A limb-fitting service builds and repairs its own prostheses. It needs a plain servo-driven prosthetic hand for children who have lost the right hand and are learning muscle control. The child must pick up light things between thumb and fingertips, open the hand, and make a fist with the thumb out of the way.

It is worn every day under an elastomer glove, which keeps out dirt and gives a friction of 0.8. Children lean on open hands, so an accidental push must not break it. The service's technicians must be able to replace any drive.

The forearm socket is existing equipment. It holds the battery, stop switch and muscle-signal computer. Its end plate has an M4 clearance hole with a 9 x 3.5 mm counterbore, and two 3 mm dowels, 20 mm apart, standing 2 mm proud. The hand's thread must project at least 16 mm. Power, ground and one 9600-baud command wire share a keyed three-way plug at 2.54 mm.

This is a cheap product: cost matters more than refinement. The maker has a general workshop with lathe, mill, sheet-metal tools, desktop printers and an electronics bench, and buys in castings, mouldings, powder printing, laser cutting, circuit boards and catalogue parts.

| Target | Value |
|---|---|
| Yearly volume | 20 |
| Socket plate to fingertips | at most 195 mm |
| Width across knuckles, thumb apart | at most 70 mm |
| Wrist section, leads and plugs apart | at most 55 x 26 mm |
| Mass | at most 160 g |
| Payload, pinched or resting on a fingertip or the thumb | 0.25 kg for 15 minutes |
| Full closing | within 1 s |
| Load to withstand on fingertip / thumb tip | 8 N / 9 N |
| Push back on open fingers or thumb | 30 N |
| Supply | 6 V, at most 3 A |

The designer's answer:

**What the loads ask for**

A 0.25 kg object weighs 2.45 N. Pinched between two gloved pads it needs 2.45 / (2 x 0.8) = 1.5 N. Resting on a fingertip it is harder on the drive, because the whole weight acts on the finger's lever. The 30 N push is the structural case. No small drive can resist it, so it has to go into solid stops.

**Two motors and no finger joints**

Jointed fingers would wrap round an object, but four fingers with two joints each need eight more pivots, plus links or tendons. A third motor could drive some of them. At 1.2 A stalled per servo, three draw 3.6 A and break the 3 A limit. I use two: one flexes a rigid block of four curled fingers, the other swings a rigid thumb. The hand can't adapt to odd shapes, which I accept for a cheap hand.

The thumb's axis runs along the forearm. It can then swing 99.3 degrees, from 9.3 degrees behind the palm's plane to opposite the fingers, and stay out for a fist. The fingers turn about an axis across the palm, from 12 degrees back to 70 degrees closed.

**Fitting both servos into a child's palm**

A thin wing servo measures 31.5 x 9.5 x 32.7 mm. Side by side, two of them with a 3 mm wall take 67 mm, and the finger horn with its screw adds 7.3 mm: 74.5 mm against the 70 allowed. End to end, the upper servo has to clear the thumb's horn, which adds about 18 mm and uses up the whole 195 mm. Back to back with a 3 mm wall they make a palm 22 mm deep. The finger servo sits higher, so that its output lies at the knuckles.

**Torque at each axis**

Both joints are driven directly, 1:1.

- Fingers: the index pad is 56.8 mm from the axis. The payload needs 2.45 x 0.0568 = 0.139 N m, against an estimated 0.15 N m steady. On the ring finger's pad, 62 mm out, it needs 0.152 N m. The 0.44 N m stall gives 7.7 N at the index pad.
- Thumb: its pad is 50 mm out. The payload needs 0.123 N m, and stall gives 8.8 N.

A digit carried on the servo output alone would be simpler. But a 30 N push on the little finger acts 49 mm from the output and would twist its small bearing with about 1.5 N m. So each digit is a yoke that straddles its servo, driven on one arm and pivoted on the other. The horn alone locates the yoke; the pivot side floats by 0.5 mm.

**Keeping a fall out of the gears**

A 30 N push on the open fingers makes 1.7 N m, almost four times stall. A buttress on the palm's back meets the crossbar at 12 degrees back, where the fingers' working range ends. At a lever of about 13.5 mm it takes 126 N. The nearby pivot then carries about 140 N on a 2.9 mm arm. A 2.5 mm pin sees 140 x 2.9 / 1.53 = 265 MPa, so I use a hardened dowel, which yields above 1000.

The thumb's upper arm stops on the finger servo's case, 14 mm from its axis, with 30 x 50 / 14 = 107 N. This saves a second buttress but loads the servo's ears. With the thumb's open end flat beside the palm, a push would first turn its gears back by 9.3 degrees. Both open ends are therefore taught where the stops just touch, and the controller takes the last 10 degrees of opening slowly, so that the digits don't knock on them. The thumb's pivot sees about 30 x 28 / 36.5 = 23 N, or 23 x 1.9 / 0.785 = 56 MPa against about 240, so a turned 2 mm stainless pin will do.

**Nylon for everything with a shape**

Finger block, thumb, palm, wrist cap, wrist housing and socket panel are PA12, printed from powder. At 20 a year no moulding tool pays for itself. Filament printing would need supports under the curled fingers and leave weak layers across either the crossbar or the curled tips. Powder needs no supports, but hollow pieces must have a way out for it. Bores that carry pins are reamed, and screw pilots are drilled in jigs. Seats for bought parts have up to 0.2 mm of play a side.

**A wrist that carries bending**

The palm's 17 mm neck drops into a socket in the wrist cap. A flat and an M2 cross screw set its angle; two 2.9 mm screws pull its end onto the socket's floor.

At the socket plate a 30 N push on the fingertips makes 30 x 0.166 = 5 N m. A bolt screwed into nylon would creep loose. Instead an M4 x 22 bolt is clamped to a 2.5 mm aluminium foot plate, metal on metal, and projects 19.5 mm. With the housing seated on the socket plate, the bolt is pulled with about 5000 / 11 = 455 N, small against class 8.8's proof load of 5100 N. Two reamed holes take the socket's dowels and stop the hand turning. The upper nut sits in the counterbore and the lower one goes behind the plate.

**Electronics and leads**

A 42.5 x 28 mm board lying flat would exceed the 26 mm wrist depth, so it stands upright in the housing. It fuses the supply, measures each servo's current and makes the servo pulses. Closing stops at 0.43 A, about the rated torque, and a warm grasp eases to 0.32 A. That still pinches with an estimated 1.9 N, above the 1.5 N needed, before the glove's stiffness is taken off.

The servo leads plug into a keyed panel in the side wall. The finger lead's slack lies under a bar in the palm's back pocket. The thumb's lead runs past its own moving yoke, so it is laced down with cord beside and below the lug's sweep. The supply lead has a tie inside the wall to take a pull.

**Assembly and repair**

The housing gets its lead, board and panel first. On the palm, the thumb servo is bonded in from the front and the finger servo screwed in from behind. The thumb servo loses its ears: the lower one would cut 5.5 mm into the 7.5 mm of nylon above the neck. A drift through a 6 mm hole in the dividing wall pushes a dead servo out.

Then come the thumb, its pin and horn, the fingers, their dowel and horn, and the cap. The hand is screwed to the housing from below and behind. Bolt, foot plate and nuts follow.

The spline has 20 teeth, so a horn can sit up to 9 degrees off. Both joints' ends are therefore taught electrically on the finished hand.

**Check against the brief**

- Volume: met; no piece needs a dedicated forming tool.
- Length: met, 177 mm of 195, with the fingers against their back stop.
- Knuckle width: met, about 62 mm of 70, over the horn screw.
- Wrist section: met, 47 x 23.3 mm over the cross screw's head, within 55 x 26.
- Mass: estimated at 143 g for the pieces and screws; leads and board parts add about 7 g, which makes 150 g and leaves 10 g for any stiffening. To be weighed.
- Payload: missed on the ring fingertip, by about 1 % before the finger block's own weight. On the index fingertip the torque suffices on paper, by 8 % less that weight, until a warm servo is eased to 0.32 A: its 0.11 N m or so then bears the payload on no fingertip, nor on the thumb. The steady rating and the heat under the glove are to be tested. Without the glove the pinch would slip. Both servos must be geared to half the speed, for about 0.11 x 2 = 0.22 N m when eased, against 0.152, about 0.01 for the finger block and the glove's resistance, still to be measured; at an estimated 400 / 2 = 200 degrees a second they still keep up with the 160 of closing. Such a servo has to be found in this case size, and its higher stall force checked on the horns and digits.
- Closing: at 160 degrees a second the fingers' 82 degrees take 0.51 s, and the thumb's 99.3 take 0.62 s; to be tested on the servo, in the glove.
- Tip loads: missed on paper. 8 and 9 N lie just above the 7.7 and 8.8 N that the servos give at stall, and the ring fingertip gets only 0.44 / 0.062 = 7.1 N, so a digit may give way under them. The slower gearing would raise the ring fingertip to 14.2 N and the thumb to 17.6 N. The servos' bearings have no published side rating, so to be tested.
- 30 N push: the pins and the bolt hold on paper. The nylon round the fingers' dowel doesn't: its mouth sees about 140 / (2.5 x 4.8) x (4 + 6 x 2.9 / 4.8) = 89 MPa, against about 45. The post needs a wider metal bush, not yet modelled. To be tested are the thumb servo's bearing and bond, which its stop levers forward with about 107 - 30 - 23 = 54 N, both servos' gears, which still take a share as the stops give, and turn back first if the hand is only partly open, the finger servo's ears under that stop, the nylon round the thumb's pin, the neck, cap and foot screws in nylon, and the palm beside the servo pockets, where I estimate 35 MPa against about 45. The slower gearing would resist turning back with 2 x 0.44 = 0.88 N m plus friction, against the push's 1.5 N m on the thumb and 1.7 on the fingers, so in a partly open hand the gears might take most of it.
- Supply: met in use, 2.4 A of 3 with both servos stalled, plus 10 mA for the controller. The board's capacitor draws a short surge at switch-on, which is to be tested.
- Socket fit: met for the keyed plug and the thread, which projects 19.5 mm against 16. The dowel holes are drawn at 3 mm, but m6 dowels measure up to 3.008, so they must be reamed wider.
- Drive replacement: the finger servo unscrews; pushing the thumb servo off its bond is to be tested.
- Daily wear: not shown; gears and pivots need an endurance run.
- Cost: not costed; prices must be obtained before release.

There is no overload clutch. A blow that closes the fingers or thumb still goes through the gears. This stays open: unless the slower gears are shown to bear it, and a push on a half-open hand, each horn needs a slipping clutch.

**Servos too weak for a weight on a fingertip, and a post too weak for a push**

The slower gearing and the post's metal bush aren't yet in the model that follows, and they hold up the release: as modelled, the hand misses its payload, its tip loads and the 30 N push on the fingers.

design.py (build123d, millimetres) builds the pieces and their assembly, and ends with product, the parts list, where each made piece names the folder of its shop programs. Its other words: bodies: what moves as one, the first standing still; joins: how the copies of a body hold; joints: a tree, each at 0 in the pose drawn; stops: copies that meet at the end of a range; cables: drawn only; order: each copy with the way it comes from, and how far; show: about six seconds of the product at work; stands: false if it is held, hung or bolted down; mounted: what a wall, door or bench holds; part_of: the larger machine; in_place: wound, tied or threaded where it sits; yearly: how many are made in a year; spec: the ratings, loads, sizes and flows of such a product; drives: what moves each axis; tools: tool points with their payload. Part 1 of 2:

FILE: design.py
"""Two-motor myoelectric hand: one servo flexes a rigid block of four fingers, the other swings a rigid thumb."""

import math

from build123d import *


# Fits
SEAT_PLAY = 0.2  # a side, where a printed seat takes a bought part
PRINT_PLAY = 0.3  # a side, where one print enters another
RUNNING_GAP = 0.5  # between a yoke and the palm: the horn alone locates a yoke, and its pivot floats by this much
LEAD_IN = 0.4

# Wing servo. Origin: the output's axis on the case's top; the lead leaves the face at -y
SERVO_W, SERVO_T, SERVO_H = 31.5, 9.5, 32.7
SERVO_AXIS = 7  # from the nearer edge
SERVO_CORNER = 1
SERVO_MID = SERVO_AXIS - SERVO_W / 2
SERVO_SEAMS, SERVO_SEAM = (-10.8, -27.8), 0.2  # gear cover and bottom cover: where they meet the middle case, and the groove there
CASE_SCREW_EDGE, CASE_NOTCH = (2.4, 1.3), (2.8, 1.6)  # its four screws enter from below: in from its sides and faces; width and height of their notches
LABEL_X, LABEL_W, LABEL_DEPTH = -3.8, 18, 0.15  # shallow field on both broad faces, between the seams
OUTLET_AT, OUTLET_SIZE = (0.5, -23.7), (2.4, 6, 2)  # where the lead leaves
EAR_W, EAR_L, EAR_T, EAR_HOLE = 8, 5.5, 2, 2.4
EAR_Y = -0.75  # the ear's seating face
EAR_OUT, EAR_DOWN = 3.2, 6.3  # ear holes: out from the case, down from its top
EAR_HOLES = [(SERVO_AXIS - SERVO_W - EAR_OUT, -EAR_DOWN), (SERVO_MID, -SERVO_H - EAR_OUT)]
SPLINE_D, SPLINE_ROOT, SPLINE_TEETH, SPLINE_TOP = 4, 3.6, 20, 3.5
OUTPUT_DEPTH = 4

# Horn, in the servo's frame; its arm points to +x
HUB_D, HUB_LOW, HUB_TOP = 6, 0.7, 5.7
HUB_FLOOR = 4.5  # under the centre screw's head
HORN_T, HORN_REACH, HORN_TIP_R = 2, 16.5, 2.2
HORN_ROOT_R = 2.7
HORN_SCREW_AT, HORN_HOLE_PITCH, HORN_HOLE_D = 13.5, 3.5, 1.2
YOKE_END = 2.3  # the driven arm of a yoke stops this far from the axis

# Screws: thread, length, head across, head height
HORN_SCREW = (2, 5, 4, 1.6)
TAPPING_SCREW = (2.2, 8, 4.2, 1.83)
CAP_SCREW = (2.2, 8, 3.8, 0.8)  # countersunk
NECK_SCREW = (2.9, 9.5, 5.5, 2.41)
CASE_SCREW = (1.2, 3, 2.2, 1)
CROSS_SCREW = (2, 8, 3.8, 1.3)
TAPPING_PILOT, NECK_PILOT = 1.75, 2.3  # these screws form their own thread in the nylon
TAPPING_CLEAR, NECK_CLEAR, CROSS_SCREW_CLEAR = 2.6, 3.3, 2.4
TAPPING_DEPTH, NECK_PILOT_DEPTH, CAP_SCREW_SINK = 7, 8.5, 0.2
COUNTERSINK = (CAP_SCREW[2] - TAPPING_CLEAR) / 2 + CAP_SCREW_SINK
INSERT_D, INSERT_L = 3, 3  # heat-set insert M2
STUD_D, STUD_L, STUD_HEAD, HEX_AF, NUT_H = 4, 22, 2.8, 7, 3.2  # M4, class 8.8

# Foot plate, flush in the housing's underside. Origin: the middle of its lower face
# It mates with the forearm socket's end plate, which has a 9 x 3.5 counterbore for the upper nut and two dowels ISO 2338 3 m6 that stand 2 proud
FOOT_W, FOOT_D, FOOT_T, FOOT_CORNER = 39, 17, 2.5, 2
STUD_CLEAR, DOWEL_D, DOWEL_PITCH = 4.3, 3, 20
FOOT_SCREWS = [(x, y) for x in (-16, 16) for y in (-5, 5)]

# Pivot pin of the thumb. Origin: under the pin's head
PIN_HEAD_D, PIN_HEAD_H = 3.2, 2.8
PIN_HOLE, PIN_PRESS, PIN_SEAT_L = 2.3, 0.05, 3.5
BARB_D, BARB_AT, BARB_L = 2.4, 3, 0.5
PIN_GROOVE_D, PIN_GROOVE_W = 2.15, 0.4  # behind the barb
PIN_D, PIN_L, PIN_CHAMFER = 2, 7, 0.2
PIN_BORE = 2.1

# Knuckle pin, the fingers' pivot: a dowel ISO 8734, pressed into the palm's post. Origin: the end that goes in first
KNUCKLE_D, KNUCKLE_L, KNUCKLE_LEAD = 2.5, 12, 0.4
KNUCKLE_HOLE, KNUCKLE_SEAT_L, KNUCKLE_VENT = 2.45, 4.8, 1.5  # it stops on a shoulder; a drift through the vent takes it out
KNUCKLE_BORE, KNUCKLE_BORE_L, KNUCKLE_SPOT_D = 2.6, 4.2, 3.4  # where it runs in the cheek, and the spot face outside

# Wrist housing. Origin: the middle of its underside
WRIST_W, WRIST_H = 47, 44
WRIST_D = 22
WRIST_EDGE, SEAM = 0.6, 0.3
WALL, ROOF = 2, 2.5
FLOOR = FOOT_T + WALL
STUD_BOSS_D, STUD_ROOF, BOSS_D = 11.5, 1.5, 5.5
WRIST_Z = STUD_L - FOOT_T
WINDOW_Z, WINDOW_H, WINDOW_W = 19, 24.5, 14
LEAD_HOLE_D, LEAD_HOLE_Y, LEAD_HOLE_Z = 4.4, -0.5, 11.2
TUBE_X, TUBE_Y, TUBE_D, TUBE_BORE = 10.5, -5.8, 7.4, 5  # two screws come up these and hold down the cap's front

# Wrist cap. Origin: the middle of the seam
CAP_H, CAP_SKIRT, CAP_TOP_W = 11.5, 2.7, 36.5
CAP_LIP, CAP_LIP_WALL = 6, 1.6
CAP_SCREW_X, CAP_SCREW_Z, CAP_BOSS_W = 14, -4, 6
TUBE_TOP = WRIST_H - CAP_LIP
CROSS_SCREW_DOWN = 3.4

# Wrist board and socket panel, in the housing's frame
BOARD_W, BOARD_H, BOARD_T = 42.5, 28, 1.2
BOARD_Y, BOARD_Z = 5.5, 23  # the middle of its underside
BOARD_PLAY = 0.5  # its room under the cap
BOARD_ROOM = BOARD_Z + BOARD_H / 2 + BOARD_PLAY
RAIL_T, RAIL_LIP = 1.6, 1.2  # its guides: how far they stand off the side walls, and the lip before the slot
PITCH = 2.54  # of servo plugs
SOCKET_Z = [WINDOW_Z - 5.5, WINDOW_Z + 5.5]
SOCKET_Y = BOARD_Y - BOARD_T - PITCH / 2
SOCKET_X = 9.5  # the row of solder pads
INLET_X, INLET_Z, INLET_PITCH = -7, 17, 4.2  # solder pads of the long lead
PANEL_SCREWS = [(-3, z) for z in (-6, 6)]  # from the window's middle

# Palm. Origin: the middle of its base
PALM_GAP = 0.5
PALM_Z = WRIST_Z + WRIST_H + CAP_H + PALM_GAP
PALM_ROWS = [(0, 31.8, 20), (9, 36.6, 21.2), (18, 40.8, 22), (28, 44.2, 22), (38, 46, 22), (49, 46.4, 22)]  # height, width, depth
PALM_CORNER, PALM_BASE_EDGE, PALM_EDGE = 9, 1.2, 0.6
SHOULDER_TOP, SHOULDER_END, SHOULDER_BEVEL = 51.3, 3, 3
NECK_D = 17
NECK_L, NECK_FLAT = 12, 7.5
NECK_FLOOR, NECK_SCREW_X = 2.5, (-4.25, 4.25)  # two screws draw the neck's end onto the floor of its socket
MID_WALL = 3  # between the two servos
LEDGE = 3.8
LUG_RELIEF_X, LUG_RELIEF_ANGLE = 12.5, 15  # from here the back of the lug's recess falls away, so that the lug can't pry on its pin
LAND_Y, LAND_H = -4.5, 9
LAND_HOLE_D, LAND_HOLE_PITCH = 2.2, 38
LAND_HOLE_DEPTHS = (5, 7)  # blind, and through to the finger servo
BACK_POCKET_AT, BACK_POCKET = (-2, 16), (25, 24, 4)  # width, height, corner
GUSSET_W, GUSSET_H = 9, 13  # fills its lower corner on the little finger's side, where a push on the fingers goes down into the neck
LEAD_BAR_Y, LEAD_BAR_H = 8.5, 3  # the bar across it, under which the finger servo's lead is threaded
DRIFT_AT, DRIFT_D = (-9, 22.5), 6  # a drift through this hole pushes a spent thumb servo off its bond
SHOULDER_POCKET_AT, SHOULDER_POCKET = (-4.5, 45.8), (11, 7, 2)  # width, height, corner
THUMB_SERVO_LOW = 7.5
THUMB_AXIS = Vector(-SERVO_MID, -(MID_WALL + SERVO_T) / 2, THUMB_SERVO_LOW + SERVO_H)
FINGER_AXIS = Vector(22.2, (MID_WALL + SERVO_T) / 2, 55.4)
POST_X, POST_W, POST_R = -16.5, 8.5, 3
STOP_FLEX, STOP_ROOT_R = -12, 2.5  # back stop behind the fingers' crossbar, where their range ends
STOP_SIDE = [(0.5, -24), (15, -2), (15, 7), (13, 14)]  # its back: y and z from the fingers' axis
STOP_REAR = [(-21.5, -24), (-13, -24), (-13, 3), (-17.5, 7.5), (-17.5, 14), (-23.5, 14), (-25.5, 7), (-21.5, -1)]  # x, and z from the axis
STOP_LAND, STOP_RELIEF = 12.5, [(3.8, -0.5), (6.6, 10), (6.6, 12)]  # on the fingers: it bears from this height up, and stands clear of the cheek below
EYE_AT, EYE_WAY, EYE_D = Vector(0, -7, 5.3), Vector(-1, 2, 0).normalized(), 2  # lacing eye, from the side wall of the lug's recess into the back pocket
EYE_L = (MID_WALL / 2 - EYE_AT.Y) / EYE_WAY.Y

# Finger block. Origin: on its axis, above the middle of the palm
FINGER_FLEX = -4
FINGER_D, FINGER_PITCH, INDEX_X = 12, 16, 21.4
BAR_LOW, BAR_TOP, BAR_D, BAR_EDGE = 10.5, 16, 12.3, 1
WEB_R, ROOT_Z = 1.9, 19.5
FINGERS = {  # phalanges from the root: length, angle toward the palm side
    "index": [(17, 0), (13.5, 45), (22.5, 73)],
    "middle": [(21, -18), (18.5, 53), (22, 85)],
    "ring": [(19.5, 0), (15.5, 45), (23.5, 71)],
    "little": [(11, 0), (13.5, 45), (18.5, 69)],
}
FINGERTIP = [  # share of the length, width, depth of the pad, depth of the nail side, shift toward the nail
    (0, 12, 6, 6, 0), (0.14, 12.2, 6.1, 6, 0), (0.28, 12.3, 6.2, 5.9, 0.1), (0.42, 12.4, 6.2, 5.7, 0.3), (0.56, 12.4, 6, 5.4, 0.5), (0.69, 12.3, 5.5, 5.1, 0.7),
    (0.8, 11.9, 4.8, 4.6, 0.9), (0.89, 10.8, 3.9, 3.8, 1), (0.95, 8.6, 2.8, 2.8, 1.1), (0.985, 5.4, 1.7, 1.7, 1.2), (1, 1.8, 0.55, 0.55, 1.2),
]
LITTLE_SIDE = [(-4, -19.4, 4.6, 1.6), (1, -22.9, 7, 2.2), (6, -26, 9.8, 3), (11, -28.4, 12.8, 4), (16, -30.4, 13.4, 5), (21, -31.9, 13.6, 5.8), (26, -32.9, 13.6, 6.2), (31, -33.4, 13.6, 6.3)]  # height, outer x, depth, corner radius
CHEEK_R, CHEEK_END_W, CHEEK_FILLET = 3, 8.6, 1.5
CHEEK_STEP = 1.8  # the pivot cheek's front lies this far behind the crossbar's
CHEEK_X = (POST_X - RUNNING_GAP, FINGER_AXIS.X + HUB_LOW)

# Thumb. Origin: on its axis, level with the top of its servo
THUMB_SWING = 10
STOP_SWING = -9.3  # pushed back, its upper arm stops on the finger servo's case
THUMB_D, FRAME_T, FRAME_EDGE = 11.6, 11.2, 0.8
THUMB_ROOT = Vector(37.7, 0, -1.2)
THUMB_PHALANGES = [(20, 23.5), (19.5, 18.5)]  # length, lean from the axis
THUMB_FLARE = [(0, 8.8), (0.5, 7.5), (1.4, 6.6), (2.7, 6), (4.5, 5.8)]  # along the thumb, reach toward the yoke
THUMB_DOME = 7
PAD_TURN, PAD_DEPTH, PAD_START, PAD_R, PAD_EDGE = 48, 5, 0.5, 50, 1.5
STRUT_LEAN, STRUT_BLANK, THUMB_SINK = 35, 70, 2.5
LUG_LOW, LUG_TOP, LUG_R = LEDGE + RUNNING_GAP - THUMB_AXIS.Z, -SERVO_H - RUNNING_GAP, 4.1
ARM_END_W, ARM_TAPER_TO, LUG_TAPER_TO = 8.4, 17, 10.5
SPINE = [(13, LUG_TOP), (18.3, -17), (20.4, HUB_LOW)]  # the arc of its inner face
THUMB_WINDOW = [(23.8, 0.4), (35.8, -4.8), (20.6, -25.4)]
WINDOW_CORNERS = [2, 2.6, 1.3]

# Servo plug, three ways. Origin: where the wires enter; the mouth is at +x
PLUG_L, PLUG_W, PLUG_T = 14, 7.8, 2.5
PLUG_KEY, PLUG_LIP = (1, 0.8), (1.2, 1.6)  # the lip at the wires' end: length, height
CONTACT_W, CONTACT_FROM, CONTACT_TO = 1.5, 3, 13
CATCH_AT, CATCH_L = 8.4, 1.7
WIRE_D, CORD_D = 1.2, 0.4
TIE_W, TIE_T, TIE_HEAD = 2.5, 1, (5, 3.6, 4.7)
TIE_BUNDLE = 3.8

FORWARD, BACKWARD, UP, DOWN, OUTWARD, INWARD = (0, -1, 0), (0, 1, 0), (0, 0, 1), (0, 0, -1), (1, 0, 0), (-1, 0, 0)
LOW = (Align.CENTER, Align.CENTER, Align.MIN)
HIGH = (Align.CENTER, Align.CENTER, Align.MAX)


def block(x0, x1, y0, y1, z0, z1):
    return Solid.make_box(x1 - x0, y1 - y0, z1 - z0, Plane((x0, y0, z0)))


def hole(at, along, d, depth, lead_in=LEAD_IN):
    """The room of a hole that starts at a face, with a chamfered mouth."""
    r = d / 2
    with BuildPart() as room:
        with BuildSketch(Plane.XZ):
            Polygon((0, -0.1), (r + lead_in + 0.1, -0.1), (r, lead_in), (r, depth), (0, depth), align=None)
        revolve(axis=Axis.Z)
    return Plane(at, z_dir=along) * room.part


def oval(plane, width, front, back):
    """A section of two half ellipses: width along the plane's y, front toward its +x, back toward its -x."""
    return plane * Face(Wire([Edge.make_ellipse(front, width / 2, start_angle=-90, end_angle=90), Edge.make_ellipse(back, width / 2, start_angle=90, end_angle=270)]))


def sharp_edges(part):
    """The edges at which two faces meet in a convex corner."""
    found, rims = [], [(face, set(face.edges())) for face in part.faces()]
    for edge in part.edges():
        faces = [face for face, rim in rims if edge in rim]
        if len(faces) == 2:
            one, other = (f.normal_at(edge @ 0.5) for f in faces)
            if one.get_angle(other) > 30 and not part.is_inside(edge @ 0.5 + (one - other).normalized() * 0.05):
                found.append(edge)
    return ShapeList(found)


def horn_outline(play=0.0):
    with BuildSketch() as outline:
        root, tip, length = HORN_ROOT_R + play, HORN_TIP_R + play, HORN_REACH - HORN_TIP_R
        Polygon((0, -root), (length, -tip), (length, tip), (0, root), align=None)
        with Locations((length, 0)):
            Circle(tip)
    return outline.sketch


def horn_seat():
    """What a yoke's driven arm leaves free for the horn, in the servo's frame."""
    with BuildPart() as seat:
        extrude(Plane.XY.offset(HUB_TOP - HORN_T) * horn_outline(SEAT_PLAY), amount=2 * HORN_T)
        loft([Plane.XY.offset(HUB_TOP + rise) * horn_outline(SEAT_PLAY + SEAM + rise).face() for rise in (-LEAD_IN, LEAD_IN)], ruled=True)
        Cylinder(HUB_D / 2 + SEAT_PLAY, 2 * HUB_TOP, align=LOW)
        add(hole((HORN_SCREW_AT, 0, HUB_TOP - HORN_T), (0, 0, -1), INSERT_D, INSERT_L + 1, 0.2))
    return seat.part


def spline_outline(play=0.0):
    radii = [SPLINE_D / 2 + play, SPLINE_ROOT / 2 + play] * SPLINE_TEETH
    return Face(Wire.make_polygon([Vector(r, 0).rotate(Axis.Z, k * 180 / SPLINE_TEETH) for k, r in enumerate(radii)]))


# The servos' frames in the palm
THUMB_SERVO = Plane(THUMB_AXIS, x_dir=(1, 0, 0), z_dir=(0, 0, 1)).location
FINGER_SERVO = Plane(FINGER_AXIS, x_dir=(0, 0, 1), z_dir=(1, 0, 0)).location


def on(frame, x, y, z):
    return (frame * Location((x, y, z))).position


EAR_SEATS = [on(FINGER_SERVO, x, EAR_Y, z) for x, z in EAR_HOLES]
CROSS_SCREW_Z = -PALM_GAP - CROSS_SCREW_DOWN
NECK_SEAT = CAP_H + PALM_GAP - NECK_L  # the socket's floor, in the cap


def curl(angle):
    """The way of a phalanx that leans toward the palm side."""
    return Vector(0, 0, 1).rotate(Axis.X, angle)


def finger(x, phalanges):
    """One finger above its web: mitred round phalanges and a tapering tip."""
    across, start = Vector(1, 0, 0), Vector(x, 0, BAR_TOP + WEB_R)
    *rods, (tip, last) = [(ROOT_Z - start.Z, 0), *phalanges]
    angles = [0, *(angle for _, angle in rods), last]
    mitres = [(a + b) / 2 for a, b in zip(angles, angles[1:])]
    with BuildPart() as digit:
        for (length, angle), before, after in zip(rods, mitres, mitres[1:]):
            way = curl(angle)
            rod = Solid.make_cylinder(FINGER_D / 2, length + FINGER_D, Plane(start - way * FINGER_D / 2, x_dir=across, z_dir=way))
            rod = rod.split(Plane(start, z_dir=curl(before)), Keep.TOP)
            start += way * length
            add(rod.split(Plane(start, z_dir=curl(after)), Keep.BOTTOM))
        sections = []
        for share, width, pad, nail, shift in FINGERTIP:
            tilt = (mitres[-1] - last) * (1 - share) ** 2  # the sections straighten up from the mitre
            plane = Plane(start + curl(last) * tip * share + curl(last - 90) * shift, x_dir=curl(last + tilt + 90), z_dir=curl(last + tilt))
            sections.append(oval(plane, width, *(depth / math.cos(math.radians(tilt)) for depth in (pad, nail))))
        loft(sections)
    return digit.part


def make_finger_block():
    places = [INDEX_X - k * FINGER_PITCH for k in range(len(FINGERS))]
    r, half, left = FINGER_D / 2, BAR_D / 2, places[-1] - FINGER_D
    with BuildPart() as root:  # a finger's foot, flaring into the webs
        with BuildSketch(Plane.XZ) as foot:
            Polygon((0, BAR_TOP - WEB_R), (r + 2 * WEB_R, BAR_TOP - WEB_R), (r + 2 * WEB_R, BAR_TOP), (r, BAR_TOP), (r, ROOT_Z), (0, ROOT_Z), align=None)
            fillet(foot.vertices().sort_by_distance((r, BAR_TOP, 0))[0], WEB_R)
            Rectangle(r + WEB_R, BAR_TOP + WEB_R, align=Align.MIN, mode=Mode.INTERSECT)
        revolve(axis=Axis.Z)
    with BuildPart() as flank:  # the outer side sweeps from the little finger into its cheek
        for z, outer, depth, corner in LITTLE_SIDE:
            with BuildSketch(Plane.XY.offset(z)):
                with Locations((outer, 0)):
                    RectangleRounded(-outer, depth, corner, align=(Align.MIN, Align.CENTER))
        loft()
    with BuildSketch(Plane.XY.offset(-CHEEK_R)) as plan:
        with Locations((INDEX_X, 0)):
            Circle(half)
            Rectangle(INDEX_X - left, BAR_D, align=(Align.MAX, Align.CENTER))
    with BuildPart() as fingers:
        extrude(plan.sketch, amount=BAR_TOP + CHEEK_R)
        with BuildSketch(Plane.XZ):  # the yoke's opening
            with Locations((CHEEK_X[0], BAR_LOW)):
                RectangleRounded(CHEEK_X[1] - CHEEK_X[0], 2 * BAR_LOW, CHEEK_FILLET, align=(Align.MIN, Align.MAX))
        extrude(amount=BAR_D, both=True, mode=Mode.SUBTRACT)
        fillet(fingers.edges().filter_by(Axis.X).filter_by_position(Axis.Z, BAR_LOW - 0.1, BAR_LOW + 0.1), BAR_EDGE)
        with Locations(*[(x, 0, 0) for x in places]):
            add(root.part)
        extrude(plan.sketch, amount=ROOT_Z + 2 * CHEEK_R, mode=Mode.INTERSECT)
        for x, phalanges in zip(places, FINGERS.values()):
            add(finger(x, phalanges))
        add(block(left - 1, CHEEK_X[0] + CHEEK_FILLET, -FINGER_D, FINGER_D, -CHEEK_R - 0.5, LITTLE_SIDE[-2][0]).cut(flank.part), mode=Mode.SUBTRACT)
        fillet(sharp_edges(fingers.part).filter_by_position(Axis.Z, BAR_TOP - 0.1, BAR_TOP + WEB_R).filter_by_position(Axis.X, places[-1] + r - 1, INDEX_X - r + 1), BAR_EDGE / 2)
        with BuildSketch(Plane.YZ):  # round end of the pivot cheek
            with BuildLine():
                end = CenterArc((0, 0), CHEEK_R, 205, 130)
                Polyline(end @ 1, end @ 1 + (end % 1) * BAR_D, (BAR_D, -BAR_D), (-BAR_D, -BAR_D), end @ 0 - (end % 0) * BAR_D, end @ 0)
            make_face()
        extrude(amount=left, mode=Mode.SUBTRACT)
        add(block(left - 1, CHEEK_X[0] + CHEEK_FILLET, -BAR_D, CHEEK_STEP - half, 0, BAR_LOW), mode=Mode.SUBTRACT)
        step = fingers.edges().filter_by_position(Axis.Y, CHEEK_STEP - half - 0.01, CHEEK_STEP - half + 0.01).filter_by_position(Axis.Z, 0, BAR_LOW - 1)
        fillet(step.sort_by(Axis.X)[0], BAR_EDGE)  # its front blends into the flank
        with BuildSketch(Plane.YZ.offset(INDEX_X)):  # the driven cheek tapers to the horn's hub
            with Locations((0, BAR_LOW - CHEEK_FILLET)):
                Rectangle(2 * BAR_D, 2 * BAR_LOW, align=(Align.CENTER, Align.MAX))
            Polygon((-CHEEK_END_W / 2, YOKE_END), (CHEEK_END_W / 2, YOKE_END), (half, BAR_LOW - CHEEK_FILLET), (-half, BAR_LOW - CHEEK_FILLET), align=None, mode=Mode.SUBTRACT)
        extrude(amount=FINGER_D, mode=Mode.SUBTRACT)
        add(Plane((FINGER_AXIS.X, 0, 0), x_dir=(0, 0, 1), z_dir=(1, 0, 0)) * horn_seat(), mode=Mode.SUBTRACT)
        spot = (CHEEK_X[0] - KNUCKLE_BORE_L, 0, 0)
        add(hole(spot, OUTWARD, KNUCKLE_BORE, KNUCKLE_BORE_L + 1, SEAM), mode=Mode.SUBTRACT)
        add(Solid.make_cylinder(KNUCKLE_SPOT_D / 2, FINGER_D, Plane(spot, z_dir=INWARD)), mode=Mode.SUBTRACT)
    return fingers.part


def lean(angle):
    """The way of a part of the thumb that leans out from its axis."""
    return Vector(0, 0, 1).rotate(Axis.Y, angle)


def thumb_digit():
    """The thumb from its root: a flared foot, two round phalanges, and a domed tip with its teardrop pad."""
    r = THUMB_D / 2
    (first, a), (second, b) = THUMB_PHALANGES
    root = Plane(THUMB_ROOT, x_dir=lean(a + 90), z_dir=lean(a))
    knuckle = Plane(THUMB_ROOT + lean(a) * first, z_dir=lean((a + b) / 2))
    last = Plane(knuckle.origin, x_dir=lean(b + 90), z_dir=lean(b))

    with BuildPart() as tip:
        with BuildSketch(Plane.XZ):
            with Locations((0, second - THUMB_DOME)):
                Ellipse(r, THUMB_DOME)
                Rectangle(THUMB_D, second, align=(Align.CENTER, Align.MAX))
            split(bisect_by=Plane.YZ)
        revolve(axis=Axis.Z)
        with BuildSketch(Plane.XZ):  # the pad, facing -x
            with BuildLine():
                face = RadiusArc((-r - 0.3, PAD_START), (PAD_DEPTH - r, second + 0.5), PAD_R)
                Polyline(face @ 1, (-THUMB_D, second + 0.5), (-THUMB_D, PAD_START), face @ 0)
            make_face()
        extrude(amount=THUMB_D, both=True, mode=Mode.SUBTRACT)
        fillet(sharp_edges(tip.part).filter_by_position(Axis.Z, 0, second), PAD_EDGE)
    with BuildPart() as digit:
        foot = [oval(root.offset(along), THUMB_D, r, reach) for along, reach in THUMB_FLARE]
        sunk = Plane(THUMB_ROOT - lean(STRUT_LEAN) * THUMB_SINK, x_dir=root.x_dir, z_dir=root.z_dir)
        loft([oval(sunk, FRAME_T - 1, FRAME_T / 2 - 0.3, r), foot[0]], ruled=True)
        loft(foot)
        add(Solid.make_cylinder(r, first, root.offset(THUMB_FLARE[-1][0])).split(knuckle, Keep.BOTTOM))
        add((last * tip.part.solid().rotate(Axis.Z, PAD_TURN)).split(knuckle, Keep.TOP))
    return digit.part


def make_thumb():
    half, first = FRAME_T / 2, THUMB_PHALANGES[0][1]
    crest = THUMB_ROOT + lean(first - 90) * (HUB_TOP - THUMB_ROOT.Z) / math.sin(math.radians(first))
    heel = THUMB_ROOT + lean(first + 90) * THUMB_D
    strut = Plane(THUMB_ROOT, x_dir=lean(STRUT_LEAN + 90), z_dir=lean(STRUT_LEAN))
    with BuildPart() as thumb:
        with BuildSketch(Plane.XZ) as side:  # upper arm, spine, lug and strut
            with BuildLine():
                ThreePointArc(*SPINE)
                Polyline(SPINE[-1], (YOKE_END, HUB_LOW), (YOKE_END, HUB_TOP), (crest.X, crest.Z), (heel.X, heel.Z), (heel.X, LUG_LOW), (-THUMB_D, LUG_LOW), (-THUMB_D, LUG_TOP), SPINE[0])
            make_face()
            for corner, radius in ((SPINE[0], 2), (SPINE[-1], 2), ((crest.X, crest.Z), 6)):
                fillet(side.vertices().sort_by_distance((*corner, 0))[0], radius)
        extrude(amount=THUMB_D, both=True)
        with BuildSketch(strut.offset(-STRUT_BLANK)):  # the strut's back is half round
            Circle(half)
            Rectangle(STRUT_BLANK, FRAME_T, align=(Align.MAX, Align.CENTER))
        extrude(amount=STRUT_BLANK + 2 * THUMB_D, mode=Mode.INTERSECT)
        for low, end, wide, to in ((LUG_LOW, 0, LUG_R, LUG_TAPER_TO), (HUB_LOW - 3, YOKE_END - 1, ARM_END_W / 2, ARM_TAPER_TO)):  # both arms taper toward the axis
            with BuildSketch(Plane.XY.offset(low)):
                with BuildLine():
                    flank = TangentArc((to, half), (end, wide), tangent=(-1, 0))
                    TangentArc(flank @ 1, (end, -wide), tangent=flank % 1)
                    TangentArc((to, -half), (end, -wide), tangent=(-1, 0))
                    Polyline((to, half), (to, FRAME_T), (-2 * FRAME_T, FRAME_T), (-2 * FRAME_T, -FRAME_T), (to, -FRAME_T), (to, -half))
                make_face()
            extrude(amount=9, dir=(0, 0, 1), mode=Mode.SUBTRACT)
        with BuildSketch(Plane.XZ) as window:
            Polygon(*THUMB_WINDOW[::-1], align=None)
            for corner, radius in zip(THUMB_WINDOW, WINDOW_CORNERS):
                fillet(window.vertices().sort_by_distance((*corner, 0))[0], radius)
        extrude(amount=THUMB_D, both=True, mode=Mode.SUBTRACT)
        fillet(sharp_edges(thumb.part), FRAME_EDGE)
        add(thumb_digit())
        add(horn_seat(), mode=Mode.SUBTRACT)
        add(hole((0, 0, LUG_LOW), (0, 0, 1), PIN_BORE, LUG_TOP - LUG_LOW + 1, 0.3), mode=Mode.SUBTRACT)
    return thumb.part


def back_stop():
    """The buttress on the palm's back that takes a push on the open fingers off the servo's gears. It bears flat on the crossbar, far from the pin"""
    axis, shoulder = Plane.YZ.shift_origin((0, FINGER_AXIS.Y, FINGER_AXIS.Z)), SHOULDER_TOP - FINGER_AXIS.Z
    face = [tuple(Vector(corner).rotate(Axis.Z, STOP_FLEX))[:2] for corner in (*STOP_RELIEF, (BAR_D / 2, STOP_LAND), (BAR_D / 2, ROOT_Z))]
    with BuildPart() as stop:
        with BuildSketch(axis) as side:
            Polygon((-WALL, STOP_SIDE[0][1]), *STOP_SIDE, (-WALL, STOP_SIDE[-1][1]), align=None)
            fillet(side.vertices().sort_by(Axis.X)[-3:], POST_R)
        extrude(amount=-WRIST_W)
        with BuildSketch(Plane.XZ.shift_origin((0, 0, FINGER_AXIS.Z))) as rear:
            Polygon(*STOP_REAR, align=None)
            fillet(rear.vertices().filter_by_position(Axis.Y, -BAR_LOW, BAR_LOW), 2 * POST_R)
        extrude(amount=-WRIST_D, mode=Mode.INTERSECT)
        fillet(sharp_edges(stop.part).filter_by_position(Axis.Y, FINGER_AXIS.Y, WRIST_D).filter_by(Axis.X, reverse=True), PALM_EDGE)
        with BuildSketch(axis.offset(POST_X)) as room:  # room for the cheek, and the land
            Polygon((-POST_W, shoulder), (face[0][0], shoulder), *face, (-POST_W, face[-1][1]), align=None)
            fillet(room.vertices().sort_by_distance((face[0][0], shoulder, 0))[0], STOP_ROOT_R)
        extrude(amount=-FINGER_D, mode=Mode.SUBTRACT)
    return stop.part


def make_palm():
    top, width, depth = PALM_ROWS[-1]
    pivot, front, back = Vector(THUMB_AXIS.X, THUMB_AXIS.Y, 0), -depth, depth
    post_face, post_top = Vector(POST_X, FINGER_AXIS.Y, FINGER_AXIS.Z), FINGER_AXIS.Z + SERVO_AXIS
    seat_x, seat_z = FINGER_AXIS.X - SERVO_H - SEAT_PLAY, post_top - SERVO_W - SEAT_PLAY
    pocket, rail_top, land_z = SERVO_W / 2 + SEAT_PLAY, THUMB_AXIS.Z - SEAT_PLAY, THUMB_AXIS.Z - EAR_DOWN
    with BuildPart() as palm:
        for z, wide, deep in PALM_ROWS:
            with BuildSketch(Plane.XY.offset(z)):
                RectangleRounded(wide, deep, PALM_CORNER)
        loft()
        fillet(palm.faces().sort_by(Axis.Z)[0].edges(), PALM_BASE_EDGE)
        with BuildSketch(Plane.XY.offset(top)):  # the shoulder's bevelled top
            RectangleRounded(width, depth, PALM_CORNER)
        with BuildSketch(Plane.XY.offset(SHOULDER_TOP)):
            with Locations((0, SHOULDER_BEVEL / 2 - SEAM)):
                RectangleRounded(width - 4 * SEAM, depth - SHOULDER_BEVEL - 2 * SEAM, PALM_CORNER - 1)
        loft(ruled=True)
        with BuildSketch():  # the neck, with a flat for the cross screw
            Circle(NECK_D / 2)
            split(bisect_by=Plane.XZ.offset(NECK_FLAT), keep=Keep.BOTTOM)
        extrude(amount=-NECK_L)
        chamfer(palm.faces().sort_by(Axis.Z)[0].edges(), 1.5 * LEAD_IN)
        for x in NECK_SCREW_X:
            add(hole((x, 0, -NECK_L), UP, NECK_PILOT, NECK_PILOT_DEPTH, 0.2), mode=Mode.SUBTRACT)

        # Front: the thumb servo's pocket, room for both arms of the yoke, and the lands of the trimmed ears
        with BuildSketch(Plane.XZ.offset(MID_WALL / 2)) as servo_seat:
            with Locations((0, THUMB_SERVO_LOW)):
                Rectangle(2 * pocket, SERVO_H + SEAT_PLAY, align=(Align.CENTER, Align.MIN))
            fillet(servo_seat.vertices().sort_by_distance((-pocket, 0, 0))[0], SERVO_CORNER)  # the root of its side wall
        extrude(amount=depth, mode=Mode.SUBTRACT)
        with BuildSketch(Plane.XZ.offset(depth / 2)):
            with Locations((0, THUMB_SERVO_LOW + (SERVO_H + SEAT_PLAY) / 2)):
                Rectangle(2 * (pocket + LEAD_IN), SERVO_H + SEAT_PLAY + 2 * LEAD_IN)
        extrude(amount=-2 * LEAD_IN, taper=45, mode=Mode.SUBTRACT)
        add(block(SHOULDER_END, width, front, back, rail_top, post_top), mode=Mode.SUBTRACT)
        add(block(0, width, front, 0, LEDGE, THUMB_SERVO_LOW), mode=Mode.SUBTRACT)
        add(block(-width, width, front, LAND_Y, land_z - LAND_H / 2, land_z + LAND_H / 2), mode=Mode.SUBTRACT)

        # Back: the finger servo's seat, and the post that carries the fingers' pivot
        add(block(seat_x, width, MID_WALL / 2, back, seat_z, post_top), mode=Mode.SUBTRACT)
        with BuildSketch(Plane.YZ.offset(POST_X)) as post:
            with Locations((FINGER_AXIS.Y, post_top)):
                Rectangle(POST_W, post_top - top, align=(Align.CENTER, Align.MAX))
            fillet(post.vertices().group_by(Axis.Y)[-1], POST_R)
        extrude(amount=seat_x - POST_X)

        # Rounded edges of the post, the shoulder and the ledge
        fillet(sharp_edges(palm.part).filter_by_position(Axis.Z, SHOULDER_TOP + 1, post_top + 1), PALM_EDGE)
        fillet(sharp_edges(palm.part).filter_by_position(Axis.X, SHOULDER_END - 0.1, SHOULDER_END + 0.1).filter_by_position(Axis.Z, rail_top + 2, top + 2).sort_by(Axis.Y)[:2], 2 * PALM_EDGE)
        fillet(sharp_edges(palm.part).filter_by_position(Axis.Z, LEDGE - 0.1, LEDGE + 0.1).filter_by(GeomType.BSPLINE), PALM_EDGE)

        with BuildSketch(Plane.XY.offset(LEDGE)):  # relief behind the thumb's lug
            Polygon((LUG_RELIEF_X, 0), (width, 0), (width, (width - LUG_RELIEF_X) * math.tan(math.radians(LUG_RELIEF_ANGLE))), align=None)
        extrude(amount=THUMB_SERVO_LOW - LEDGE, mode=Mode.SUBTRACT)
        add(back_stop())
        for side, deep in zip((-1, 1), LAND_HOLE_DEPTHS):
            add(hole((side * LAND_HOLE_PITCH / 2, LAND_Y, land_z), BACKWARD, LAND_HOLE_D, deep, 0.1), mode=Mode.SUBTRACT)
        ear, edge = EAR_W / 2 + SEAT_PLAY, SERVO_AXIS - SERVO_W
        add(FINGER_SERVO * block(edge - EAR_L - SEAT_PLAY, edge, -depth, EAR_Y, -EAR_DOWN - ear, SERVO_AXIS), mode=Mode.SUBTRACT)
        add(FINGER_SERVO * block(SERVO_MID - ear, SERVO_MID + ear, -depth, EAR_Y, -SERVO_H - EAR_L - SEAT_PLAY, -SERVO_H), mode=Mode.SUBTRACT)
        for seat in EAR_SEATS:
            add(hole(seat, FORWARD, TAPPING_PILOT, TAPPING_DEPTH, 0.2), mode=Mode.SUBTRACT)
        with BuildPart(mode=Mode.SUBTRACT):  # a pocket that saves weight and stows the lead's slack, with a bar across it
            with BuildSketch(Plane.XZ.offset(-MID_WALL / 2)) as outline:
                with Locations(BACK_POCKET_AT):
                    Rectangle(*BACK_POCKET[:2])
                with Locations(outline.vertices().sort_by_distance((-pocket, 0, 0))[0]):
                    Polygon((0, 0), (GUSSET_W, 0), (0, GUSSET_H), align=None, mode=Mode.SUBTRACT)
                fillet(outline.vertices(), BACK_POCKET[2])
            extrude(amount=-depth)
            with BuildSketch(Plane.YZ):
                with Locations((LEAD_BAR_Y, BACK_POCKET_AT[1])):
                    RectangleRounded(PALM_CORNER, LEAD_BAR_H, 1, align=(Align.MIN, Align.CENTER))
            extrude(amount=width, both=True, mode=Mode.SUBTRACT)
        add(hole((DRIFT_AT[0], MID_WALL / 2, DRIFT_AT[1]), FORWARD, DRIFT_D, MID_WALL + 1), mode=Mode.SUBTRACT)
        with BuildSketch(Plane.XZ.offset(-MID_WALL / 2)):  # the shoulder is hollow in front of the finger servo
            with Locations(SHOULDER_POCKET_AT):
                RectangleRounded(*SHOULDER_POCKET)
        extrude(amount=(depth + MID_WALL) / 2 - ROOF, mode=Mode.SUBTRACT)
        add(Solid.make_cylinder(EYE_D / 2, EYE_L + 2 * EYE_D, Plane(EYE_AT - EYE_WAY * EYE_D, z_dir=EYE_WAY)), mode=Mode.SUBTRACT)

        # Pivots, and the insert for the cross screw
        add(hole(pivot, UP, PIN_HOLE, LEDGE + 1, 0.2), mode=Mode.SUBTRACT)
        add(hole(post_face, OUTWARD, KNUCKLE_HOLE, KNUCKLE_SEAT_L, 0.2), mode=Mode.SUBTRACT)
        add(hole(post_face, OUTWARD, KNUCKLE_VENT, seat_x - POST_X + 1), mode=Mode.SUBTRACT)
        add(hole((0, -NECK_FLAT, CROSS_SCREW_Z), BACKWARD, INSERT_D, 2 * INSERT_L, 0.2), mode=Mode.SUBTRACT)
    return palm.part


def make_wrist_cap():
    inner_w, inner_d, back = WRIST_W - 2 * (WALL + PRINT_PLAY), WRIST_D - 2 * (WALL + PRINT_PLAY), WRIST_D / 2 - WALL
    with BuildPart() as cap:
        with BuildSketch(Plane.XZ) as front:
            Polygon((0, 0), (WRIST_W / 2, 0), (WRIST_W / 2, CAP_SKIRT), (CAP_TOP_W / 2, CAP_H), (0, CAP_H), align=None)
            mirror(about=Plane.YZ)
            fillet(front.vertices().filter_by_position(Axis.Y, 1, CAP_H), 2)
        extrude(amount=WRIST_D / 2, both=True)
        fillet(cap.edges().filter_by(Plane.XZ).filter_by(lambda e: abs(e.center().Y) > 1 and e.center().Z > 0.1), WRIST_EDGE)
        chamfer(cap.faces().sort_by(Axis.Z)[0].edges(), SEAM)
        with BuildSketch():  # the lip that enters the housing, and lies against its back wall
            with Locations((0, back)):
                RectangleRounded(inner_w, inner_d, 1.5, align=(Align.CENTER, Align.MAX))
        extrude(amount=-CAP_LIP)
        chamfer(cap.faces().sort_by(Axis.Z)[0].edges(), 1.5 * LEAD_IN)
        with BuildSketch(Plane.XZ.offset(-PRINT_PLAY)):  # hollow under the roof, round the neck's socket
            side, socket, floor = inner_w / 2 - CAP_LIP_WALL, NECK_D / 2 + SEAT_PLAY + ROOF, NECK_SEAT - NECK_FLOOR
            Polygon((0, -CAP_LIP), (side, -CAP_LIP), (side, CAP_SKIRT), (CAP_TOP_W / 2 - 1.5, CAP_H - ROOF), (socket, CAP_H - ROOF), (socket, floor), (0, floor), align=None)
            mirror(about=Plane.YZ)
        extrude(amount=inner_d / 2 - CAP_LIP_WALL, both=True, mode=Mode.SUBTRACT)
        for x in (-CAP_SCREW_X, CAP_SCREW_X):  # bosses of the rear screws, whose flat ends keep the board down
            with BuildPart() as boss:
                add(block(x - CAP_BOSS_W / 2, x + CAP_BOSS_W / 2, back - TAPPING_DEPTH - 1, back, BOARD_ROOM - WRIST_H, CAP_H / 2))
                chamfer(boss.faces().sort_by(Axis.Z)[0].edges(), LEAD_IN)
            add(hole((x, back, CAP_SCREW_Z), FORWARD, TAPPING_PILOT, TAPPING_DEPTH, 0.2), mode=Mode.SUBTRACT)
        for x in (-TUBE_X, TUBE_X):  # bosses that stand on the housing's tubes
            add(block(x - CAP_BOSS_W / 2, x + CAP_BOSS_W / 2, back - inner_d + 1, TUBE_Y + CAP_BOSS_W / 2, -CAP_LIP, CAP_H / 2))
            add(hole((x, TUBE_Y, -CAP_LIP), UP, TAPPING_PILOT, TAPPING_DEPTH, 0.2), mode=Mode.SUBTRACT)
        with BuildSketch(Plane.XY.offset(CAP_H)):  # the socket; the cross screw draws the neck against its flat, which clocks the palm
            Circle(NECK_D / 2 + SEAT_PLAY)
            split(bisect_by=Plane.XZ.offset(NECK_FLAT), keep=Keep.BOTTOM)
        extrude(amount=PALM_GAP - NECK_L, mode=Mode.SUBTRACT)
        chamfer(cap.faces().sort_by(Axis.Z)[-1].inner_wires()[0].edges(), LEAD_IN)
        for x in NECK_SCREW_X:
            add(hole((x, 0, NECK_SEAT - NECK_FLOOR), UP, NECK_CLEAR, NECK_FLOOR + 1, 0.1), mode=Mode.SUBTRACT)
        with BuildSketch(Plane.XY.offset(CAP_H)):  # notch for the head of the thumb's pin, which it traps
            SlotCenterPoint((0, 0), (THUMB_AXIS.X, THUMB_AXIS.Y), PIN_HEAD_D + 4 * PRINT_PLAY)
            split(bisect_by=Plane.YZ)
        extrude(amount=PALM_GAP - PIN_HEAD_H - 2 * PRINT_PLAY, mode=Mode.SUBTRACT)
        add(hole((0, -WRIST_D / 2, CAP_H - CROSS_SCREW_DOWN), BACKWARD, CROSS_SCREW_CLEAR, WRIST_D / 2, 0.1), mode=Mode.SUBTRACT)
    return cap.part

def make_wrist_housing():
    side, back, board_low = WRIST_W / 2 - WALL, WRIST_D / 2 - WALL, BOARD_Z - BOARD_H / 2
    slot, stud_room = (BOARD_Y - BOARD_T - SEAT_PLAY, BOARD_Y + SEAT_PLAY), STUD_HEAD + SEAT_PLAY
    with BuildPart() as housing:
        with BuildSketch():
            RectangleRounded(WRIST_W, WRIST_D, WRIST_EDGE)
        extrude(amount=WRIST_H)
        chamfer(housing.edges().filter_by(Plane.XY), SEAM)
        with BuildSketch(Plane.XY.offset(FLOOR)):
            RectangleRounded(2 * side, 2 * back, 1)
        extrude(amount=WRIST_H, mode=Mode.SUBTRACT)
        chamfer(housing.faces().sort_by(Axis.Z)[-1].inner_wires()[0].edges(), LEAD_IN)

        # Guides for the board on both side walls; the one behind the window is also the panel's seat
        add(block(-side, RAIL_T - side, slot[0] - RAIL_LIP, back, FLOOR, BOARD_ROOM))
        add(block(side - RAIL_T, side, -back, back, FLOOR, BOARD_ROOM))
        with BuildSketch(Plane.YZ):
            mouth = 1.5 * LEAD_IN
            Polygon(
                (slot[0], board_low), (slot[1], board_low), (slot[1], BOARD_ROOM - mouth), (slot[1] + mouth, BOARD_ROOM),
                (slot[0] - mouth, BOARD_ROOM), (slot[0], BOARD_ROOM - mouth), align=None,
            )
        extrude(amount=side, both=True, mode=Mode.SUBTRACT)

        # Underside: the foot plate's recess, and over it a blind hexagon that shuts in the stud's head
        with Locations((0, 0, FLOOR)):
            Cylinder(STUD_BOSS_D / 2, FOOT_T + stud_room + STUD_ROOF - FLOOR, align=LOW)
            with Locations(*FOOT_SCREWS):
                Cylinder(BOSS_D / 2, board_low - BOARD_PLAY - FLOOR, align=LOW)
        with BuildSketch():
            RectangleRounded(FOOT_W + 2 * PRINT_PLAY, FOOT_D + 2 * PRINT_PLAY, FOOT_CORNER)
        extrude(amount=FOOT_T, mode=Mode.SUBTRACT)
        chamfer(housing.faces().sort_by(Axis.Z)[0].inner_wires()[0].edges(), LEAD_IN)
        with BuildSketch(Plane.XY.offset(FOOT_T)):
            RegularPolygon(HEX_AF / 2 + SEAT_PLAY / 2, 6, major_radius=False)
        extrude(amount=stud_room, mode=Mode.SUBTRACT)
        chamfer(housing.faces().filter_by(Plane.XY).sort_by(Axis.Z)[1].inner_wires()[0].edges(), SEAM)

        with BuildSketch(Plane.XY.offset(FLOOR)):  # screw tubes on the front wall
            with Locations((-TUBE_X, TUBE_Y), (TUBE_X, TUBE_Y)):
                Circle(TUBE_D / 2)
                Rectangle(TUBE_D, TUBE_D / 2 + SEAM, align=(Align.CENTER, Align.MAX))
        extrude(amount=TUBE_TOP - FLOOR)
        with BuildSketch(Plane.YZ.offset(side).shift_origin((side, 0, WINDOW_Z))):  # bosses for the panel's screws
            with Locations(*PANEL_SCREWS):
                Circle(BOSS_D / 2)
        extrude(amount=-TAPPING_DEPTH - 1)
        for x in (-TUBE_X, TUBE_X):
            add(hole((x, TUBE_Y, FOOT_T), UP, TUBE_BORE, TUBE_TOP - WALL - FOOT_T, SEAM), mode=Mode.SUBTRACT)
            add(hole((x, TUBE_Y, TUBE_TOP - WALL), UP, TAPPING_CLEAR, WALL + 1, 0.2), mode=Mode.SUBTRACT)
        for x, y in FOOT_SCREWS:
            add(hole((x, y, FOOT_T), UP, TAPPING_PILOT, board_low - FOOT_T, 0.2), mode=Mode.SUBTRACT)
        for x in (-CAP_SCREW_X, CAP_SCREW_X):
            add(hole((x, WRIST_D / 2, WRIST_H + CAP_SCREW_Z), FORWARD, TAPPING_CLEAR, WALL + 1, COUNTERSINK), mode=Mode.SUBTRACT)

        with BuildSketch(Plane.YZ.offset(WRIST_W / 2)):  # window for the socket panel
            with Locations((0, WINDOW_Z)):
                RectangleRounded(WINDOW_W, WINDOW_H, 1)
        extrude(amount=-WALL, mode=Mode.SUBTRACT)
        chamfer(housing.faces().sort_by(Axis.X)[-1].inner_wires()[0].edges(), SEAM)
        plugs = (SOCKET_Y - PLUG_T / 2 - RUNNING_GAP, slot[1], board_low, SOCKET_Z[1] + PLUG_W / 2 + PLUG_KEY[0] + RUNNING_GAP)
        add(block(side - RAIL_T, side, *plugs), mode=Mode.SUBTRACT)
        for y, z in PANEL_SCREWS:
            add(hole((side, y, WINDOW_Z + z), INWARD, TAPPING_PILOT, TAPPING_DEPTH, 0.2), mode=Mode.SUBTRACT)
        for x, way in ((-WRIST_W / 2, OUTWARD), (-side, INWARD)):  # the long lead's hole has no edge on either side
            add(hole((x, LEAD_HOLE_Y, LEAD_HOLE_Z), way, LEAD_HOLE_D, WALL), mode=Mode.SUBTRACT)
    return housing.part


def make_foot_plate():
    """Clamped between the stud's head and the upper nut, metal on metal, it spreads the hand's bending and twist into the housing"""
    with BuildPart() as plate:
        with BuildSketch():
            RectangleRounded(FOOT_W, FOOT_D, FOOT_CORNER)
        extrude(amount=FOOT_T)
        add(hole((0, 0, FOOT_T), DOWN, STUD_CLEAR, FOOT_T, 0.2), mode=Mode.SUBTRACT)
        for side in (-1, 1):
            add(hole((side * DOWEL_PITCH / 2, 0, 0), UP, DOWEL_D, FOOT_T), mode=Mode.SUBTRACT)
        for x, y in FOOT_SCREWS:
            add(hole((x, y, 0), UP, TAPPING_CLEAR, FOOT_T, COUNTERSINK), mode=Mode.SUBTRACT)
    return plate.part


def make_socket_panel():
    """Screwed into the housing's window from outside; it keys the two servo plugs. Origin: the middle of its seating face."""
    with BuildPart() as panel:
        with BuildSketch(Plane.YZ):
            RectangleRounded(WINDOW_W - 2 * PRINT_PLAY, WINDOW_H - 2 * PRINT_PLAY, 1)
        extrude(amount=WALL)
        chamfer(panel.edges().filter_by(Plane.YZ), SEAM)
        with BuildSketch(Plane.YZ.offset(WALL)):  # keyed ways for three-way 2.54 mm servo plugs
            with Locations(*[(SOCKET_Y, z - WINDOW_Z) for z in SOCKET_Z]):
                Rectangle(PLUG_T + 2 * SEAT_PLAY, PLUG_W + 2 * SEAT_PLAY)
                with Locations(((PLUG_T - PLUG_KEY[1]) / 2, (PLUG_W + PLUG_KEY[0]) / 2)):
                    Rectangle(PLUG_KEY[1] + 2 * SEAT_PLAY, PLUG_KEY[0] + 2 * SEAT_PLAY)
        extrude(amount=-WALL, mode=Mode.SUBTRACT)
        chamfer([edge for rim in panel.faces().sort_by(Axis.X)[-1].inner_wires() for edge in rim.edges()], SEAM)
        for y, z in PANEL_SCREWS:
            add(hole((WALL, y, z), INWARD, TAPPING_CLEAR, WALL, COUNTERSINK), mode=Mode.SUBTRACT)
    return panel.part


def make_wrist_board():
    with BuildPart() as board:
        with BuildSketch():
            Rectangle(BOARD_W, BOARD_H)
        extrude(amount=BOARD_T)
    return board.part


def make_pivot_pin():
    """Pressed into the palm up to its head, where the nylon closes behind its barb; the plain end runs in the thumb's lug."""
    head, seat, r, c = PIN_HEAD_D / 2, (PIN_HOLE + PIN_PRESS) / 2, PIN_D / 2, PIN_CHAMFER
    with BuildPart() as pin:
        with BuildSketch(Plane.XZ):
            Polygon(
                (0, -PIN_HEAD_H), (head - c, -PIN_HEAD_H), (head, c - PIN_HEAD_H), (head, 0), (seat, 0),
                (seat, BARB_AT - PIN_GROOVE_W), (PIN_GROOVE_D / 2, BARB_AT - PIN_GROOVE_W), (PIN_GROOVE_D / 2, BARB_AT), (BARB_D / 2, BARB_AT),
                (r, BARB_AT + BARB_L), (r, PIN_L - c), (r - c, PIN_L), (0, PIN_L), align=None,
            )
        revolve(axis=Axis.Z)
    return pin.part


# Bought parts


def servo_case(ears):
    """Both joints take the same servo, unopened; the thumb's has its ears snipped off."""
    top, bottom = SERVO_SEAMS
    with BuildPart() as case:
        with BuildSketch(Plane.XZ):
            with Locations((SERVO_MID, 0)):
                RectangleRounded(SERVO_W, SERVO_H, SERVO_CORNER, align=(Align.CENTER, Align.MAX))
        extrude(amount=SERVO_T / 2, both=True)
        chamfer(case.edges().filter_by(Plane.XZ), 0.3)
        for z in SERVO_SEAMS:
            with BuildSketch(Plane.XY.offset(z)):
                with Locations((SERVO_MID, 0)):
                    Rectangle(SERVO_W + 1, SERVO_T + 1)
                    RectangleRounded(SERVO_W - 2 * SERVO_SEAM, SERVO_T - 2 * SERVO_SEAM, 0.5, mode=Mode.SUBTRACT)
            extrude(amount=SERVO_SEAM, both=True, mode=Mode.SUBTRACT)
        for side in (-1, 1):
            with Locations((LABEL_X, side * SERVO_T / 2, (top + bottom) / 2)):
                Box(LABEL_W, 2 * LABEL_DEPTH, top - bottom, mode=Mode.SUBTRACT)
        with BuildSketch(Plane.XZ.offset(SERVO_T / 2)):
            with Locations(OUTLET_AT):
                RectangleRounded(*OUTLET_SIZE[:2], 0.6)
        extrude(amount=-OUTLET_SIZE[2], mode=Mode.SUBTRACT)
        Cylinder(HUB_D / 2 + 1, SEAM, align=LOW)  # collar of the output's bearing
        with Locations((0, 0, SEAM)):
            Hole(SPLINE_D / 2 + 0.05, OUTPUT_DEPTH + SEAM)
        for across, side in ((-1, -1), (-1, 1), (1, -1), (1, 1)):  # screw heads in notches that are open to the broad faces
            x, y = SERVO_MID + across * (SERVO_W / 2 - CASE_SCREW_EDGE[0]), side * (SERVO_T / 2 - CASE_SCREW_EDGE[1])
            with BuildSketch(Plane.XY.offset(-SERVO_H)):
                with Locations((x, y + side * CASE_NOTCH[0] / 2)):
                    SlotCenterToCenter(CASE_NOTCH[0], CASE_NOTCH[0], rotation=90)
            extrude(amount=CASE_NOTCH[1], mode=Mode.SUBTRACT)
            add(Plane((x, y, CASE_NOTCH[1] - SERVO_H), z_dir=DOWN) * pan_screw(*CASE_SCREW))
        if ears:
            with BuildSketch(Plane.XZ.offset(-EAR_Y)):
                for (x, z), turn in zip(EAR_HOLES, (0, 90)):
                    with Locations(Location((x, z), turn)):
                        with Locations((EAR_OUT - EAR_L, 0)):
                            RectangleRounded(EAR_L + 2, EAR_W, 1, align=(Align.MIN, Align.CENTER))
                        Circle(EAR_HOLE / 2, mode=Mode.SUBTRACT)
            extrude(amount=EAR_T)
    return case.part


def make_thumb_servo_case():
    return servo_case(ears=False)


def make_finger_servo_case():
    return servo_case(ears=True)


def make_servo_output():
    with BuildPart() as output:
        with Locations((0, 0, -OUTPUT_DEPTH)):
            Cylinder(SPLINE_D / 2, OUTPUT_DEPTH + HUB_LOW, align=LOW)
        extrude(Plane.XY.offset(HUB_LOW) * spline_outline(), amount=SPLINE_TOP - HUB_LOW)
        with Locations((0, 0, SPLINE_TOP)):
            Hole(HORN_SCREW[0] / 2, HORN_SCREW[1] + 0.5)
    return output.part


def make_horn():
    with BuildPart() as horn:
        with Locations((0, 0, HUB_LOW)):
            Cylinder(HUB_D / 2, HUB_TOP - HUB_LOW, align=LOW)
        extrude(Plane.XY.offset(HUB_TOP - HORN_T) * horn_outline(), amount=HORN_T)
        extrude(Plane.XY.offset(HUB_LOW) * spline_outline(0.01), amount=SPLINE_TOP - HUB_LOW, mode=Mode.SUBTRACT)
        with Locations((0, 0, HUB_TOP)):
            CounterBoreHole(HORN_SCREW[0] / 2 + 0.1, HORN_SCREW[2] / 2 + 0.1, HUB_TOP - HUB_FLOOR)
        with Locations((HORN_SCREW_AT, 0, HUB_TOP)):
            Hole(HORN_SCREW[0] / 2 + 0.1)
        with Locations(*[(HORN_SCREW_AT - k * HORN_HOLE_PITCH, 0, HUB_TOP) for k in (1, 2)]):
            Hole(HORN_HOLE_D / 2)
    return horn.part


def pan_screw(d, length, head, high, pointed=False):
    """Pan head with a cross recess. Origin: the face that bears on the work."""
    tip, cone = (0.1 * d, 0.8 * d) if pointed else (0.38 * d, 0.12 * d)
    with BuildPart() as screw:
        with BuildSketch(Plane.XZ) as profile:
            Polygon((0, -length), (tip, -length), (d / 2, cone - length), (d / 2, 0), (head / 2, 0), (head / 2, high), (0, high), align=None)
            fillet(profile.vertices().sort_by_distance((head / 2, high, 0))[0], 0.55 * high)
        revolve(axis=Axis.Z)
        with Locations((0, 0, high)):
            for turn in (0, 90):
                Box(0.55 * head, 0.13 * head, 0.6 * high, rotation=(0, 0, turn), align=HIGH, mode=Mode.SUBTRACT)
    return screw.part


def make_horn_screw():
    return pan_screw(*HORN_SCREW)


def make_tapping_screw():
    return pan_screw(*TAPPING_SCREW, pointed=True)


def make_neck_screw():
    return pan_screw(*NECK_SCREW, pointed=True)


def make_cap_screw():
    """Countersunk, with a cross recess. Origin: the top of its head."""
    d, length, head, high = CAP_SCREW
    with BuildPart() as screw:
        with BuildSketch(Plane.XZ):
            Polygon((0, -length), (0.35 * d, -length), (d / 2, 0.3 * d - length), (d / 2, -high), (head / 2, 0), (0, 0), align=None)
        revolve(axis=Axis.Z)
        for turn in (0, 90):
            Box(0.5 * head, 0.13 * head, high, rotation=(0, 0, turn), align=HIGH, mode=Mode.SUBTRACT)
    return screw.part


def make_cross_screw():
    d, length, head, high = CROSS_SCREW
    with BuildPart() as screw:
        Cylinder(head / 2, high, align=LOW)
        fillet(screw.edges().sort_by(Axis.Z)[-1], 0.4)
        Cylinder(d / 2, length, align=HIGH)
        chamfer(screw.edges().sort_by(Axis.Z)[0], 0.2)
        with Locations((0, 0, high)):
            Box(head, 0.6, 0.6, align=HIGH, mode=Mode.SUBTRACT)
    return screw.part


def make_knuckle_pin():
    with BuildPart() as pin:
        Cylinder(KNUCKLE_D / 2, KNUCKLE_L, align=LOW)
        fillet(pin.edges().sort_by(Axis.Z)[-1], PIN_CHAMFER)
        chamfer(pin.edges().sort_by(Axis.Z)[0], KNUCKLE_LEAD * math.tan(math.radians(15)), KNUCKLE_LEAD, reference=pin.faces().sort_by(Axis.Z)[0])
    return pin.part


def make_insert():
    with BuildPart() as insert:
        Cylinder(INSERT_D / 2, INSERT_L, align=HIGH)
        Hole(CROSS_SCREW[0] / 2)
    return insert.part


def hexagon(high):
    """A nut's or bolt head's body, with turned corners."""
    with BuildPart() as body:
        Cylinder(HEX_AF * 0.58, high, align=LOW)
        chamfer(body.edges().filter_by(GeomType.CIRCLE), 0.5)
        with BuildSketch():
            RegularPolygon(HEX_AF / 2, 6, major_radius=False)
        extrude(amount=high, mode=Mode.INTERSECT)
    return body.part


def make_stud():
    with BuildPart() as stud:
        add(hexagon(STUD_HEAD))
        Cylinder(STUD_D / 2, STUD_L, align=HIGH)
        chamfer(stud.edges().sort_by(Axis.Z)[0], 0.45)
    return stud.part


def make_nut():
    with BuildPart() as nut:
        add(hexagon(NUT_H))
        Hole(STUD_D / 2)
    return nut.part


def make_plug():
    with BuildPart() as plug:
        Box(PLUG_L, PLUG_W, PLUG_T, align=(Align.MIN, Align.CENTER, Align.CENTER))
        chamfer(plug.faces().sort_by(Axis.X)[-1].edges(), SEAM)
        add(block(0, PLUG_L - 2, PLUG_W / 2, PLUG_W / 2 + PLUG_KEY[0], PLUG_T / 2 - PLUG_KEY[1], PLUG_T / 2))  # key on the signal side
        add(block(0, PLUG_LIP[0], PLUG_W / 2, PLUG_W / 2 + PLUG_LIP[1], -PLUG_T / 2, PLUG_T / 2))
        for y in (-PITCH, 0, PITCH):
            w = CONTACT_W / 2
            add(block(0, CONTACT_TO, y - w, y + w, -w, w), mode=Mode.SUBTRACT)
            add(block(CONTACT_TO, PLUG_L, y - 0.5, y + 0.5, -0.5, 0.5), mode=Mode.SUBTRACT)
            add(block(CATCH_AT - CATCH_L / 2, CATCH_AT + CATCH_L / 2, y - w, y + w, 0, PLUG_T), mode=Mode.SUBTRACT)
    return plug.part


def make_plug_contact():
    w = CONTACT_W / 2
    with BuildPart() as contact:
        add(block(CONTACT_FROM, CONTACT_TO, -w, w, -w, w))
        add(block(CATCH_AT - CATCH_L / 2, CATCH_AT + CATCH_L / 2, -w, w, 0, PLUG_T / 2 - 0.1))  # its lance, in the housing's window
        add(block(CATCH_AT - 1, CONTACT_TO, -0.35, 0.35, -0.35, 0.35), mode=Mode.SUBTRACT)
    return contact.part


def make_cable_tie():
    """Pulled tight round the long lead, about z; it bears on the wall when the lead is pulled."""
    with BuildPart() as tie:
        Cylinder(TIE_BUNDLE / 2 + TIE_T, TIE_W, align=LOW)
        add(block(TIE_BUNDLE / 2 + TIE_T / 2, TIE_BUNDLE / 2 + TIE_HEAD[1], -TIE_HEAD[0] / 2, TIE_HEAD[0] / 2, 0, TIE_HEAD[2]))
        Hole(TIE_BUNDLE / 2)
    return tie.part


# Places
HOUSING = Location((0, 0, WRIST_Z))
CAP = HOUSING * Location((0, 0, WRIST_H))
PALM = Location((0, 0, PALM_Z))
THUMB = PALM * THUMB_SERVO * Rotation(0, 0, -THUMB_SWING)
FINGER_HORN = PALM * FINGER_SERVO * Rotation(0, 0, FINGER_FLEX)
FINGER_BLOCK = PALM * Location((0, FINGER_AXIS.Y, FINGER_AXIS.Z), (FINGER_FLEX, 0, 0))


def facing(frame, at, way):
    return frame * Plane(at, z_dir=way).location
